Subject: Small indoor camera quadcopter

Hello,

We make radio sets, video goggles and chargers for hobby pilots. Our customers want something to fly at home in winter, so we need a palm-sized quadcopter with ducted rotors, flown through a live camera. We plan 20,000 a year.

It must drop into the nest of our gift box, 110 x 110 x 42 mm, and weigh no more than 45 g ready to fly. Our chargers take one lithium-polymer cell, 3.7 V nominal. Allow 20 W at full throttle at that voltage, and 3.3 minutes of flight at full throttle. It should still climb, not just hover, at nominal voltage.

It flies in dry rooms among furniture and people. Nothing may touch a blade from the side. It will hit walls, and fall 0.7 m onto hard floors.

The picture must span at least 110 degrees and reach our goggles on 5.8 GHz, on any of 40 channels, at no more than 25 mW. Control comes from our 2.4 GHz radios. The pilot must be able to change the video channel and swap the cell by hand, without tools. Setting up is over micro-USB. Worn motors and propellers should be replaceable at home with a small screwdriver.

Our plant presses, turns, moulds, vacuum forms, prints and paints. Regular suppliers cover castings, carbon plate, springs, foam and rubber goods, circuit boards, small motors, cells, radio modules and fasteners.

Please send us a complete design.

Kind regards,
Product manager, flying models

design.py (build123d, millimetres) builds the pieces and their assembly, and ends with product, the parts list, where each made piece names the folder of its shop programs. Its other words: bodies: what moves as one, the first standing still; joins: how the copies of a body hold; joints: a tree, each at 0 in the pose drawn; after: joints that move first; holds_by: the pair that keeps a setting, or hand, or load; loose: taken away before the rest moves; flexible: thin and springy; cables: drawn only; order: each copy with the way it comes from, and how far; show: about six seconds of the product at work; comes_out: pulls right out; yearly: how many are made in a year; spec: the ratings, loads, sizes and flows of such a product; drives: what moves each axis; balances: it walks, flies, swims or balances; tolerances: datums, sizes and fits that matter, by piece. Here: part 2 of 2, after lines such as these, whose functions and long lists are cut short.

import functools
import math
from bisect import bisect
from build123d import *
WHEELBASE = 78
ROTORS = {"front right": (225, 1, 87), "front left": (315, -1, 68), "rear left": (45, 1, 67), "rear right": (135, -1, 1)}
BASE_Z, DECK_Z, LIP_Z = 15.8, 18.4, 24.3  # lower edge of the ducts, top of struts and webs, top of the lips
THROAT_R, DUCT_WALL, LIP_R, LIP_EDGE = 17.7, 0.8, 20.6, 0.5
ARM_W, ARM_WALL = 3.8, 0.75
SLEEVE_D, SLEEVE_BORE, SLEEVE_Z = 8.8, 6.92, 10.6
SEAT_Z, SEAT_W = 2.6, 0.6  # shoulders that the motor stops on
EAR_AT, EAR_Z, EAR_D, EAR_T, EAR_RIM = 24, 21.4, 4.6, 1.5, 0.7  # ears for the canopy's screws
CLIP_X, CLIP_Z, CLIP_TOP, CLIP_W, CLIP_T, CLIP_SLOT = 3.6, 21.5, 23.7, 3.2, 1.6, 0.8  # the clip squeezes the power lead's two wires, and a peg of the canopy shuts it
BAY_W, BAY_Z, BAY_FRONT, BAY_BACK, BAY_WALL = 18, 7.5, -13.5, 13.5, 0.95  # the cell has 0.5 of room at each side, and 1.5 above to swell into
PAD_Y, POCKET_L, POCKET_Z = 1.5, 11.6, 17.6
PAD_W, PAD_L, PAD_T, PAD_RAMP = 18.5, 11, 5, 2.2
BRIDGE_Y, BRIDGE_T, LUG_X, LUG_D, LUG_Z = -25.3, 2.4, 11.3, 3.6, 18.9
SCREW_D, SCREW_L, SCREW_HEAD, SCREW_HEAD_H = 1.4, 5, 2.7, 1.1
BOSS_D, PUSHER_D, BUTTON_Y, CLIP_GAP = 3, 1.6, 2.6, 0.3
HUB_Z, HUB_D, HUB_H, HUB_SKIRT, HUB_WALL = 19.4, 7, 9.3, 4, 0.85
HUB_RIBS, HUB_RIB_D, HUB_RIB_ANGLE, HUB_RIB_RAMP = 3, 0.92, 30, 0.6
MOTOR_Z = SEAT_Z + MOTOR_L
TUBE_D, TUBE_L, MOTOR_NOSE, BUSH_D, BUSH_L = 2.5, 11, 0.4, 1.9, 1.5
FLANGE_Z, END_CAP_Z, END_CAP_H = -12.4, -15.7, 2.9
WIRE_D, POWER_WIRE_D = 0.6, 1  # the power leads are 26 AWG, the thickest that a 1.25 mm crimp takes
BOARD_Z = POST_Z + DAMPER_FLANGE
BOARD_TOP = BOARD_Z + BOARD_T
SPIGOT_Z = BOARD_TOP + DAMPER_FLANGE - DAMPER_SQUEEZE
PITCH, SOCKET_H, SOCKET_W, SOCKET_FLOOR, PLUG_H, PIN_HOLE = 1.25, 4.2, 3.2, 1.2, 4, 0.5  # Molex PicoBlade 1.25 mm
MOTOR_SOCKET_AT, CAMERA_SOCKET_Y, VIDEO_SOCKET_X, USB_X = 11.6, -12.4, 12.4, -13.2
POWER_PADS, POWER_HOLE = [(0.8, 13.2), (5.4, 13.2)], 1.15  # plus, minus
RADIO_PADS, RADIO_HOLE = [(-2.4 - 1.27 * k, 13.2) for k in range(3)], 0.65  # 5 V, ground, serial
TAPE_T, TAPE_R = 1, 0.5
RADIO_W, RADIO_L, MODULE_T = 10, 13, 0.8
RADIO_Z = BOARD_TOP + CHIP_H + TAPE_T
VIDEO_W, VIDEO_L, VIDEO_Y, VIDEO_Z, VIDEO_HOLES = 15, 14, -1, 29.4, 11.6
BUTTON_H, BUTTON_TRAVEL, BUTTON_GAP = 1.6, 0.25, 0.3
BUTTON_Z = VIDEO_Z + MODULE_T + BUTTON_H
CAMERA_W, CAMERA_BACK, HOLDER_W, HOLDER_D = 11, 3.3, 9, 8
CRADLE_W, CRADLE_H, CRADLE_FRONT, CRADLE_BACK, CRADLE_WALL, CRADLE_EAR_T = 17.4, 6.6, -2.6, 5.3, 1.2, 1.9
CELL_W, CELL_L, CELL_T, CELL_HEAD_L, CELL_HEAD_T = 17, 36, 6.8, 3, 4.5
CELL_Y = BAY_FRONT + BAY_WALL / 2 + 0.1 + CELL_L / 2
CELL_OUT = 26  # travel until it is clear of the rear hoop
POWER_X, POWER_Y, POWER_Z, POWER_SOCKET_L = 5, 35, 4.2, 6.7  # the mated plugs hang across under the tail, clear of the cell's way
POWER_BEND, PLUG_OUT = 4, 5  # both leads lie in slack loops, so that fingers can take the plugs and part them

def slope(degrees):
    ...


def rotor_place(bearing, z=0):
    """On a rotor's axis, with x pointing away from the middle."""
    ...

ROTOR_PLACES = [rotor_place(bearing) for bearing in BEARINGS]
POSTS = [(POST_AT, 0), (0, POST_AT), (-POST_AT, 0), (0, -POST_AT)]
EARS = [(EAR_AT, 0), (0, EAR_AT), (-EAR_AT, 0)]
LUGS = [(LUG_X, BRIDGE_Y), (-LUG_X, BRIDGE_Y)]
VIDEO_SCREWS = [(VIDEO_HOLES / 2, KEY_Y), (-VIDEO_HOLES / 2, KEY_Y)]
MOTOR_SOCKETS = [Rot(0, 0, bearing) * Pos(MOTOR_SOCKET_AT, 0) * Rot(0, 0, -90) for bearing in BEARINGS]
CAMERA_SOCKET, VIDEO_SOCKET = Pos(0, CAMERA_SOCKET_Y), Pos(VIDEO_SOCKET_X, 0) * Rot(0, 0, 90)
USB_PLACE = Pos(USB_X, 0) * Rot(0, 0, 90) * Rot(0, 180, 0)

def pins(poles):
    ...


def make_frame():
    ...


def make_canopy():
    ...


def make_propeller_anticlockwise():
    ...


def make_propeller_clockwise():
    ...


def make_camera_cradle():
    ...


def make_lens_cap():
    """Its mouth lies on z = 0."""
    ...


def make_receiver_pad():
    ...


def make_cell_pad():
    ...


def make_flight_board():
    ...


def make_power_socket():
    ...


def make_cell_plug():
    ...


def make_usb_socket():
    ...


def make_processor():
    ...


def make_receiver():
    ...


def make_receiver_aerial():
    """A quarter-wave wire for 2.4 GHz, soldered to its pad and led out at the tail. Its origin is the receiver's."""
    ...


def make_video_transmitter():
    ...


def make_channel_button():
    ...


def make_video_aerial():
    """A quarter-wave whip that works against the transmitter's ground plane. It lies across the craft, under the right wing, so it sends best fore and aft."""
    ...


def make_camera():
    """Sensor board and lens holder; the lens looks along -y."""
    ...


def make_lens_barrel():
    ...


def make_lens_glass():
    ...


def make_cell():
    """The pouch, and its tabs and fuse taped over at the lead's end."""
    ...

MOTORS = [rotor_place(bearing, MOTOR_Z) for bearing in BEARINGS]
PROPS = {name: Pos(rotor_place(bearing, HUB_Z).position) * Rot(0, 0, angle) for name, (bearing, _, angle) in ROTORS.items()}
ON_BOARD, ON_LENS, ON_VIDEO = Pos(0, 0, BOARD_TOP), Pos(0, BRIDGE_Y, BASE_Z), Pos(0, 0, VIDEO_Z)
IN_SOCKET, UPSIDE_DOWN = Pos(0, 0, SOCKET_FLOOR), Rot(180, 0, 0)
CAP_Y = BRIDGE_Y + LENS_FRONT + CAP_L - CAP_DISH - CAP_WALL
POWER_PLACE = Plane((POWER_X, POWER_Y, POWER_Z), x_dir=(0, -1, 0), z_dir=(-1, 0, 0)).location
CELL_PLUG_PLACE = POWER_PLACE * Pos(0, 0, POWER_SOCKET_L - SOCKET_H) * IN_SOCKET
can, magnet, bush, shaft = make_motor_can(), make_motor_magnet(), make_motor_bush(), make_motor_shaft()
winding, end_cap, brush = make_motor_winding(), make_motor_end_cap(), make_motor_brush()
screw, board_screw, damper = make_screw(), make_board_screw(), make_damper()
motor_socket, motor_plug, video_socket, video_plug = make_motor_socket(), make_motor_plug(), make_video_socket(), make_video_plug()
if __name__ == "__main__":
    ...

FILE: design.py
    assembly = Compound(children=[
        Location() * make_frame(),  # Frame-1
        Pos(0, 0, LIP_Z) * make_canopy(),  # Canopy-1
        PROPS["front right"] * make_propeller_anticlockwise(),  # Propeller anticlockwise-1
        PROPS["rear left"] * make_propeller_anticlockwise(),  # Propeller anticlockwise-2
        PROPS["front left"] * make_propeller_clockwise(),  # Propeller clockwise-1
        PROPS["rear right"] * make_propeller_clockwise(),  # Propeller clockwise-2
        *[place * can for place in MOTORS],  # Motor can
        *[place * magnet for place in MOTORS],  # Motor magnet
        *[place * Pos(0, 0, z) * bush for place in MOTORS for z in (MOTOR_NOSE, BUSH_L - TUBE_L)],  # Motor bush
        *[place * end_cap for place in MOTORS],  # Motor end cap
        *[place * Rot(0, 0, turn) * brush for place in MOTORS for turn in (0, 180)],  # Motor brush
        *[place * shaft for place in MOTORS],  # Motor shaft
        *[place * winding for place in MOTORS],  # Motor winding
        Pos(0, 0, BOARD_Z) * make_flight_board(),  # Flight board-1
        ON_BOARD * make_processor(),  # Processor-1
        Pos(0, 0, BOARD_Z) * USB_PLACE * make_usb_socket(),  # USB socket-1
        *[ON_BOARD * place * motor_socket for place in MOTOR_SOCKETS],  # Motor socket
        *[ON_BOARD * place * IN_SOCKET * motor_plug for place in MOTOR_SOCKETS],  # Motor plug
        *[ON_BOARD * place * video_socket for place in (CAMERA_SOCKET, VIDEO_SOCKET)],  # Video socket
        *[ON_BOARD * place * IN_SOCKET * video_plug for place in (CAMERA_SOCKET, VIDEO_SOCKET)],  # Video plug
        *[Pos(x, y, BOARD_Z) * damper for x, y in POSTS],  # Damper
        Pos(0, 0, RADIO_Z - TAPE_T) * make_receiver_pad(),  # Receiver pad-1
        Pos(0, 0, RADIO_Z) * make_receiver(),  # Receiver-1
        Pos(0, 0, RADIO_Z) * make_receiver_aerial(),  # Receiver aerial-1
        ON_VIDEO * make_video_transmitter(),  # Video transmitter-1
        Pos(0, BUTTON_Y, BUTTON_Z) * make_channel_button(),  # Channel button-1
        ON_VIDEO * make_video_aerial(),  # Video aerial-1
        ON_LENS * make_camera(),  # Camera-1
        ON_LENS * make_lens_barrel(),  # Lens barrel-1
        ON_LENS * make_lens_glass(),  # Lens glass-1
        ON_LENS * make_camera_cradle(),  # Camera cradle-1
        Pos(0, CAP_Y, BASE_Z) * Rot(90, 0, 0) * make_lens_cap(),  # Lens cap-1
        *[Pos(x, y, SPIGOT_Z) * board_screw for x, y in POSTS],  # Board screw
        *[Pos(x, y, BASE_Z - CRADLE_EAR_T) * UPSIDE_DOWN * screw for x, y in LUGS],  # Screw
        *[Pos(x, y, VIDEO_Z) * UPSIDE_DOWN * screw for x, y in VIDEO_SCREWS],  # Screw
        *[Pos(x, y, EAR_Z - EAR_T) * UPSIDE_DOWN * screw for x, y in EARS],  # Screw
        Pos(0, PAD_Y, POCKET_Z - PAD_T) * make_cell_pad(),  # Cell pad-1
        Pos(0, CELL_Y, BAY_Z) * make_cell(),  # Cell-1
        POWER_PLACE * make_power_socket(),  # Power socket-1
        CELL_PLUG_PLACE * make_cell_plug(),  # Cell plug-1
    ])

# ---------------------------------------------------------------- Leads

UP, DOWN = (0, 0, 1), (0, 0, -1)
PLUG_TOP = BOARD_TOP + SOCKET_FLOOR + PLUG_H
RED, BLACK, WHITE = "red rubber", "black rubber", "white rubber"


def lead(d, finish, points, place=Location(), body="frame"):
    """A wire through (point, direction) pairs."""
    turn = Rot(*place.orientation)
    return {"d": d, "finish": finish, "through": [[body, list((place * Pos(at)).position), list((turn * Pos(way)).position)] for at, way in points]}


def motor_lead(bearing, sense, side):
    """Out of the end cap, up beside the sleeve, over the arm's finger, past one side of the rib and down into its plug.

    Side 1 goes to the socket's plus. A clockwise motor has its black lead there, which reverses it.
    """
    y, inward, channel, plug_x = side * PITCH / 2, (-1, 0, 0), DECK_Z - ARM_WALL - 0.55, MOTOR_SOCKET_AT - WHEELBASE / 2
    in_arm, past_rib = (side * (WIRE_D + 0.05) / 2 - aside for aside in (0.4, 1.5))
    return lead(WIRE_D, RED if side == sense else BLACK, [
        ((-1.7, y, MOTOR_Z + END_CAP_Z), DOWN), ((-3.6, y, 1), inward), ((-5.5, y, 2.9), UP), ((-5.2, in_arm, channel - 2), UP), ((-7.2, in_arm, channel), inward),
        ((-THROAT_R, in_arm, channel), inward), ((-20.6, past_rib + 0.2, channel + 0.1), (-1, -0.3, 0.1)), ((-22.6, past_rib, channel + 2.3), UP), ((-23.1, past_rib + 0.3, LIP_Z - 0.5), (-0.2, 0.1, 1)),
        ((plug_x + 3.6, y - 0.2, PLUG_TOP), (-0.1, 0.1, 1)), ((plug_x + 1.8, y, PLUG_TOP + 1.8), inward), ((plug_x, y, PLUG_TOP), DOWN)], rotor_place(bearing))


def power_lead(k):
    """From its pad, through the clip that takes its pull, and in a loop over the cell's way and down its left side into the in-line socket."""
    (x, y), pin, side = POWER_PADS[k], pins(2)[k][0], BAY_W / 2 + POWER_BEND
    return lead(POWER_WIRE_D, (RED, BLACK)[k], [
        ((x, y, BOARD_TOP), UP), (((3 * x + 2 * CLIP_X) / 5, y + 3.9, BOARD_TOP + 3.5 + k), (CLIP_X - x, 7, 0)),
        ((CLIP_X, EAR_AT, CLIP_Z + (k + 0.55) * POWER_WIRE_D), (0, 1, -0.1)), ((1.5 + pin, 30, 20.7 + pin), (-0.6, 1, -0.5)), ((pin - 1, 35, 18), (0, 1, -0.5)),
        ((POWER_BEND - 1, 39 - pin, BASE_Z + 0.3), (1, 0, -0.1)), ((BAY_W / 2, 38.5 - pin, BASE_Z - 0.3), (1, -0.15, -0.2)), ((side, 37 - pin, 10), (0, -0.25, -1)),
        ((side - 5, POWER_Y - pin, POWER_Z), (-1, 0, 0)), ((POWER_X, POWER_Y - pin, POWER_Z), (-1, 0, 0))])


def cell_lead(k):
    """Out of the cell's end, down, and round to the right into its plug."""
    pin, turn = pins(2)[k][0], -BAY_W / 2 - 1
    wire = lead(POWER_WIRE_D, (RED, BLACK)[k], [
        ((pin, CELL_Y + CELL_L / 2, BAY_Z + CELL_HEAD_T / 2), (0, 1, 0)), ((-POWER_BEND, POWER_Y - 2 * POWER_BEND + pin, BAY_Z), (-1, 0, -0.7)),
        ((turn, POWER_Y - 2 * POWER_BEND + pin, POWER_Z + 0.5), (-1, 0, -0.2)), ((turn - POWER_BEND + pin, POWER_Y - POWER_BEND, POWER_Z), (0, 1, 0)), ((turn, POWER_Y - pin, POWER_Z), (1, 0, 0))], body="cell")
    wire["through"] += lead(POWER_WIRE_D, (RED, BLACK)[k], [((pin, 0, PLUG_H), DOWN)], CELL_PLUG_PLACE, "cell plug")["through"]
    return wire


def receiver_lead(k):
    x, y = RADIO_PADS[k]
    return lead(WIRE_D, (RED, BLACK, WHITE)[k], [((x, y, BOARD_TOP), UP), ((x + 2.2, y - 2.6, RADIO_Z + MODULE_T / 2), (0.7, -1, 0)), ((x + 3.6, RADIO_L / 2, RADIO_Z + MODULE_T / 2), (0, -1, 0))])


def camera_lead(k):
    x = pins(3)[k][0]
    return lead(WIRE_D, (RED, BLACK, WHITE)[k], [
        ((x, BRIDGE_Y + CAMERA_BACK - MODULE_T / 2, BASE_Z + CAMERA_W / 2), UP), ((x, -21, PLUG_TOP - 0.5), (0, 0.8, 1)),
        ((x, CAMERA_SOCKET_Y - 2.4, PLUG_TOP + 2.2), (0, 1, 0)), ((x, CAMERA_SOCKET_Y, PLUG_TOP), DOWN)])


def video_lead(k):
    """Under the transmitter to its far edge: slack enough to lift the canopy off and reach the plug."""
    y, edge, top, bend, across = pins(3)[k][0], -VIDEO_W / 2, VIDEO_Z + MODULE_T / 2, 1.9, (-1, 0, 0)
    return lead(WIRE_D, (RED, BLACK, WHITE)[k], [
        ((VIDEO_SOCKET_X, y, PLUG_TOP), UP), ((VIDEO_SOCKET_X - bend, y, PLUG_TOP + bend), across), ((-edge - 2.5, y, PLUG_TOP + 0.2), across), ((-3, y, PLUG_TOP + 0.2), across),
        ((edge - 0.5, y, top - 2 * bend), across), ((edge - 0.5 - bend, y, top - bend), UP), ((edge, y, top), (1, 0, 0))])


# ---------------------------------------------------------------- Product

def copies(piece, first, last):
    return [f"{piece}-{k}" for k in range(first, last + 1)]


def motor_parts(k):
    return [f"Motor {part}-{k}" for part in ("can", "magnet", "end cap", "shaft", "winding")] + copies("Motor bush", 2 * k - 1, 2 * k) + copies("Motor brush", 2 * k - 1, 2 * k)


NUMBERED = list(enumerate(ROTORS, 1))
PROPELLERS = ["Propeller anticlockwise-1", "Propeller clockwise-1", "Propeller anticlockwise-2", "Propeller clockwise-2"]
SOLDERED = ["Processor-1", "USB socket-1", *copies("Motor socket", 1, 4), *copies("Video socket", 1, 2)]
MOTOR = "brushed coreless motor 7 x 16, shaft 1, 3.7 V, 1.25 A loaded, 50000 rpm free"
CAMERA = "micro camera 600 TVL, 130 degrees, M7 lens, 5 V 0.3 W"
VIDEO = "video transmitter module 5.8 GHz, 40 channels, 25 mW, 5 V 0.9 W, with channel button and whip aerial"
RADIO = "receiver module 2.4 GHz, serial output, self-binding at power-up, 5 V 0.15 W, with wire aerial"
SEAT_POINT = Pos(0, SLEEVE_BORE / 2 + slope(0.55), SEAT_Z + 1)  # on the bore of a foot
SMOKE, YELLOW = "#7d7f7c plastic", "#eeee4a plastic"

product = {
    "name": "Micro ducted FPV quadcopter",
    "yearly": 20000,
    "pieces": {
        "Frame": {"folder": "frame", "material": "PP", "finish": SMOKE},
        "Canopy": {"folder": "canopy", "material": "ABS", "finish": YELLOW},
        "Propeller anticlockwise": {"folder": "propeller_anticlockwise", "material": "PP", "finish": YELLOW},
        "Propeller clockwise": {"folder": "propeller_clockwise", "material": "PP", "finish": YELLOW},
        "Camera cradle": {"folder": "camera_cradle", "material": "ABS", "finish": "black plastic"},
        "Lens cap": {"folder": "lens_cap", "material": "TPE", "finish": "#38393e rubber"},
        "Flight board": {"folder": "flight_board", "material": "FR4", "finish": "black plastic"},
        "Receiver pad": {"folder": "receiver_pad", "material": "foam", "finish": "black foam"},
        "Cell pad": {"folder": "cell_pad", "material": "foam", "finish": "black foam"},
        "Motor can": {"bought": MOTOR, "material": "steel, nickel plated", "finish": "nickel", "grams": 1.05},
        "Motor magnet": {"bought": MOTOR, "material": "neodymium magnet", "finish": "steel", "grams": 1},
        "Motor bush": {"bought": MOTOR, "material": "sintered bronze", "finish": "bronze", "grams": 0.02},
        "Motor end cap": {"bought": MOTOR, "material": "PA6", "finish": "black plastic", "grams": 0.08},
        "Motor brush": {"bought": MOTOR, "material": "silver alloy", "finish": "silver", "grams": 0.004},
        "Motor shaft": {"bought": MOTOR, "material": "stainless steel", "finish": "steel", "grams": 0.12},
        "Motor winding": {"bought": MOTOR, "material": "copper", "finish": "copper", "grams": 0.45},
        "Processor": {"bought": "microcontroller STM32F303CCT6, LQFP-48", "material": "epoxy, tinned copper", "finish": "black plastic", "grams": 0.18},
        "USB socket": {"bought": "USB micro-B socket, upright, Molex 105133-0001", "material": "tinned steel", "finish": "nickel", "grams": 0.25},
        "Motor socket": {"bought": "board header 1.25 mm, 2 poles, Molex 53047-0210", "material": "nylon, tinned brass", "finish": "white plastic", "grams": 0.06},
        "Motor plug": {"bought": "crimp plug 1.25 mm, 2 poles, Molex 51021-0200", "material": "nylon, tinned brass", "finish": "white plastic", "grams": 0.04},
        "Video socket": {"bought": "board header 1.25 mm, 3 poles, Molex 53047-0310", "material": "nylon, tinned brass", "finish": "white plastic", "grams": 0.08},
        "Video plug": {"bought": "crimp plug 1.25 mm, 3 poles, Molex 51021-0300", "material": "nylon, tinned brass", "finish": "white plastic", "grams": 0.05},
        "Power socket": {"bought": "in-line socket 1.25 mm, 2 poles, Molex 51047-0200, on the power lead", "material": "nylon, tinned brass", "finish": "white plastic", "grams": 0.1},
        "Cell plug": {"bought": "crimp plug 1.25 mm, 2 poles, Molex 51021-0200, on the cell's lead", "material": "nylon, tinned brass", "finish": "white plastic", "grams": 0.04},
        "Damper": {"bought": "silicone damping grommet 5 x 2.2, bore 2.5, for a 3.5 hole in a 0.8 board", "material": "silicone", "finish": "black rubber", "grams": 0.03},
        "Receiver": {"bought": RADIO, "material": "circuit board", "finish": "green plastic", "grams": 0.7},
        "Receiver aerial": {"bought": RADIO, "material": "copper wire in pvc", "finish": "#e8555a plastic", "grams": 0.03, "flexible": True},
        "Video transmitter": {"bought": VIDEO, "material": "circuit board", "finish": "#1f3f78 plastic", "grams": 1.3},
        "Channel button": {"bought": VIDEO, "material": "acetal", "finish": "white plastic", "grams": 0.01},
        "Video aerial": {"bought": VIDEO, "material": "copper wire in pvc", "finish": "black plastic", "grams": 0.03},
        "Camera": {"bought": CAMERA, "material": "circuit board, plastic holder", "finish": "black plastic", "grams": 0.9},
        "Lens barrel": {"bought": CAMERA, "material": "plastic, glass elements", "finish": "black plastic", "grams": 0.8},
        "Lens glass": {"bought": CAMERA, "material": "glass", "finish": "clear", "grams": 0.1},
        "Screw": {"bought": "TAPPING 1.4x5"},
        "Board screw": {"bought": "washer-head tapping screw 1.4 x 5, washer 4.5, cross recess", "material": "steel", "finish": "zinc steel", "grams": 0.12,
                        "threads": [{"male": True, "d": SCREW_D, "pitch": -0.63, "from": [0, 0, 0], "to": [0, 0, -SCREW_L]}]},
        "Cell": {"bought": "lithium polymer flight cell 1S, 3.7 V, 0.3 Ah, 20C steady and 40C in bursts, bare pouch with a 10 A chip fuse taped in at its plus tab, 6.8 x 17 x 36", "material": "foil pouch, lithium polymer", "finish": "silver", "grams": 8.2},
    },
    "bodies": {
        "frame": ["Frame-1"],
        **{f"{name} rotor": [PROPELLERS[k - 1], f"Motor shaft-{k}", f"Motor winding-{k}"] for k, name in NUMBERED},
        "lens cap": ["Lens cap-1"],
        "channel button": ["Channel button-1"],
        "cell": ["Cell-1"],
        "cell plug": ["Cell plug-1"],
    },
    "joins": [
        *[[f"Motor can-{k}", "Frame-1", "press"] for k, _ in NUMBERED],
        *[[PROPELLERS[k - 1], f"Motor shaft-{k}", "press"] for k, _ in NUMBERED],
        *[[part, "Flight board-1", "solder"] for part in SOLDERED],
        # The board's six plugs hold by their contacts' springs and a friction latch, and come apart by hand
        *[[f"Motor plug-{k}", f"Motor socket-{k}", "press"] for k, _ in NUMBERED],
        *[[f"Video plug-{k}", f"Video socket-{k}", "press"] for k in (1, 2)],
        # The cell's pad is pushed past the claws until its adhesive back meets the pocket's floor; the pocket's walls take the cell's drag
        ["Cell pad-1", "Frame-1", "snap"],
        # The receiver's pad is foam tape, adhesive on both faces
        ["Receiver pad-1", "Processor-1", "glue"],
        ["Receiver-1", "Receiver pad-1", "glue"],
        ["Receiver aerial-1", "Receiver-1", "solder"],
    ],
    "joints": [
        *[{"name": f"{name} rotor", "type": "hinge", "on": "frame", "moves": f"{name} rotor", "at": list(MOTORS[k - 1].position), "axis": [0, 0, ROTORS[name][1]]} for k, name in NUMBERED],
        {"name": "lens cap", "type": "slide", "on": "frame", "moves": "lens cap", "at": [0, CAP_Y, BASE_Z], "axis": [0, -1, 0], "range": [0, 12], "loose": True, "holds_by": ["Lens cap-1", "Lens barrel-1"]},
        # To be charged, the cell is first unplugged and then drawn out; the socket stays on the craft's lead. The USB socket is for setting up only
        {"name": "cell plug", "type": "slide", "on": "cell", "moves": "cell plug", "at": list(CELL_PLUG_PLACE.position), "axis": [-1, 0, 0], "range": [0, PLUG_OUT], "loose": True, "holds_by": ["Cell plug-1", "Power socket-1"]},
        {"name": "cell", "type": "slide", "on": "frame", "moves": "cell", "at": [0, CELL_Y, BAY_Z + CELL_T / 2], "axis": [0, 1, 0], "range": [0, CELL_OUT], "after": {"cell plug": PLUG_OUT}, "comes_out": True, "holds_by": ["Cell pad-1", "Cell-1"]},
        {"name": "channel button", "type": "slide", "on": "frame", "moves": "channel button", "at": [0, BUTTON_Y, BUTTON_Z], "axis": list(DOWN), "range": [0, BUTTON_TRAVEL]},
    ],
    # 0.7 mN m an ampere, winding 1.36 ohm. A rotor lifts 10 g at 22,000 rpm and 0.5 mN m, and 15 g at 27,000 rpm, 0.8 mN m and 1.25 A
    # Behind the 0.12 ohm of cell, plug and leads, the four lift 57 g on a full cell and 48 g at 3.7 V
    "drives": [{"joint": f"{name} rotor", "by": [f"Motor can-{k}", f"Motor shaft-{k}"], "rated": 0.0005, "peak": 0.0008, "speed": 50000 * 6} for k, name in NUMBERED],
    "balances": True,
    # Rails
    #   VBAT: the bare cell, 3.7 V, 6 A steady and 12 A in bursts, through its 10 A fuse, the in-line plug and the power lead to J1
    #     On a full cell: 3.3 A in a hover, 5.3 A at full throttle, 6 A in a punch, 9.5 A with all four rotors held, for 0.3 s. In the air only a held rotor, a short, the failsafe or the pilot's arm switch cuts the motors' power
    #   +5V: step-up converter U4; 0.27 A for camera, transmitter and receiver
    #   +5V_VIDEO: switch Q6; the processor takes camera and transmitter off after a minute disarmed, before the canopy gets hot
    #   +3V0: regulator U3, from the cell through Q5 or from USB through D6; 0.06 A for the processor and the gyro
    # Motors: front right Q1 and J2, front left Q2 and J3, rear left Q3 and J4, rear right Q4 and J5; two leads each, 1.25 A
    #   R1 to R4, 0.02 ohm each, lie between the transistors and ground; across them the processor reads each motor's current
    # Sensors: gyro and accelerometer U2 on I2C; camera on J8, its video passed on to the transmitter on J9
    #   Cell voltage by a divider: at 3.1 V under load the processor lands the craft and disarms it
    # Receiver: J7, on a serial port; it binds by itself at power-up, and the lamp D7 under the nose shows the link
    # Stop: the radio's arm switch, the failsafe and a rotor held for 0.3 s take the gates low, pull-downs keep them so at start-up; the cell's plug cuts all
    "cables": [
        *[motor_lead(bearing, sense, side) for bearing, sense, _ in ROTORS.values() for side in (1, -1)],
        *[wire(k) for wire in (power_lead, cell_lead) for k in range(2)],
        *[wire(k) for wire in (receiver_lead, camera_lead, video_lead) for k in range(3)],
    ],
    "order": [
        {"put": ["Frame-1"]},
        {"put": ["Cell pad-1"], "from": DOWN, "travel": 12},
        *[{"put": motor_parts(k), "from": UP, "travel": 25} for k, _ in NUMBERED],
        {"group": "camera", "steps": [{"put": ["Camera cradle-1"]}, {"put": ["Camera-1", "Lens barrel-1", "Lens glass-1"], "from": UP, "travel": 14}]},
        {"put": ["@camera"], "from": DOWN, "travel": 20},
        {"put": copies("Screw", 1, 2), "from": DOWN, "travel": 12},
        {"group": "board", "steps": [
            {"put": ["Flight board-1"]},
            {"put": [part for part in SOLDERED if part != "USB socket-1"], "from": UP, "travel": 6},
            {"put": ["USB socket-1"], "from": DOWN, "travel": 6},
            {"put": copies("Damper", 1, 4), "from": UP, "travel": 5},
            {"put": ["Receiver pad-1"], "from": UP, "travel": 6},
            {"put": ["Receiver-1", "Receiver aerial-1"], "from": UP, "travel": 6}]},
        {"put": ["@board"], "from": UP, "travel": 15},
        {"put": copies("Board screw", 1, 4), "from": UP, "travel": 12},
        # Each plug is crimped on its unit's leads and comes in with that unit; here it is only plugged in
        {"put": [*copies("Motor plug", 1, 4), "Video plug-1"], "from": UP, "travel": 8},
        {"group": "canopy", "steps": [
            {"put": ["Canopy-1"]},
            {"put": ["Video transmitter-1", "Channel button-1", "Video aerial-1"], "from": DOWN, "travel": 16},
            {"put": copies("Screw", 3, 4), "from": DOWN, "travel": 16}]},
        {"put": ["Video plug-2"], "from": UP, "travel": 8},  # on the transmitter's lead, with the canopy held just above
        {"put": ["@canopy"], "from": UP, "travel": 20},
        {"put": copies("Screw", 5, 7), "from": DOWN, "travel": 15},
        {"put": PROPELLERS, "from": UP, "travel": 12},
        # The socket comes in on the board's lead and the plug on the cell's; here they are only mated, under the tail
        {"put": ["Power socket-1"], "from": [0, 1, 0], "travel": 20},
        {"put": ["Cell-1"], "from": [0, 1, 0], "travel": 45},
        {"put": ["Cell plug-1"], "from": [-1, 0, 0], "travel": PLUG_OUT},
        {"put": ["Lens cap-1"], "from": [0, -1, 0], "travel": 10},
    ],
    "show": [
        {"move": {"lens cap": 12}, "seconds": 1},
        {"move": {f"{name} rotor": 360 for name in ROTORS}, "seconds": 1.5},
        {"move": {f"{name} rotor": 2520 for name in ROTORS}, "seconds": 3.5, "steady": True},
        {"move": {f"{name} rotor": 2880 for name in ROTORS}, "seconds": 1.5},
        {"move": {"cell plug": PLUG_OUT}, "seconds": 0.4},
        {"move": {"cell": CELL_OUT}, "seconds": 0.8},
        {"move": {"cell": 0, "lens cap": 0}, "seconds": 0.8},
        {"move": {"cell plug": 0}, "seconds": 0.4},
    ],
    # The motors' seats and the hubs' ribs stay tight over their whole band
    "tolerances": {
        "Frame": {"features": [{"at": list((place * SEAT_POINT).position), "size": [-0.045, 0.045]} for place in ROTOR_PLACES]},
        **{f"Propeller {hand}": {"features": [{"at": [-HUB_RIB_D / 2, 0, HUB_H / 4], "size": [-0.04, 0.04]}]} for hand in ("anticlockwise", "clockwise")},
    },
    # 32 g dry, and about 8 g for the cell; power and run time are those at full throttle
    "spec": {"size": [96, 96, 37.5], "grams": 40, "volts": 3.7, "watts": 20, "run_hours": 0.055},
}
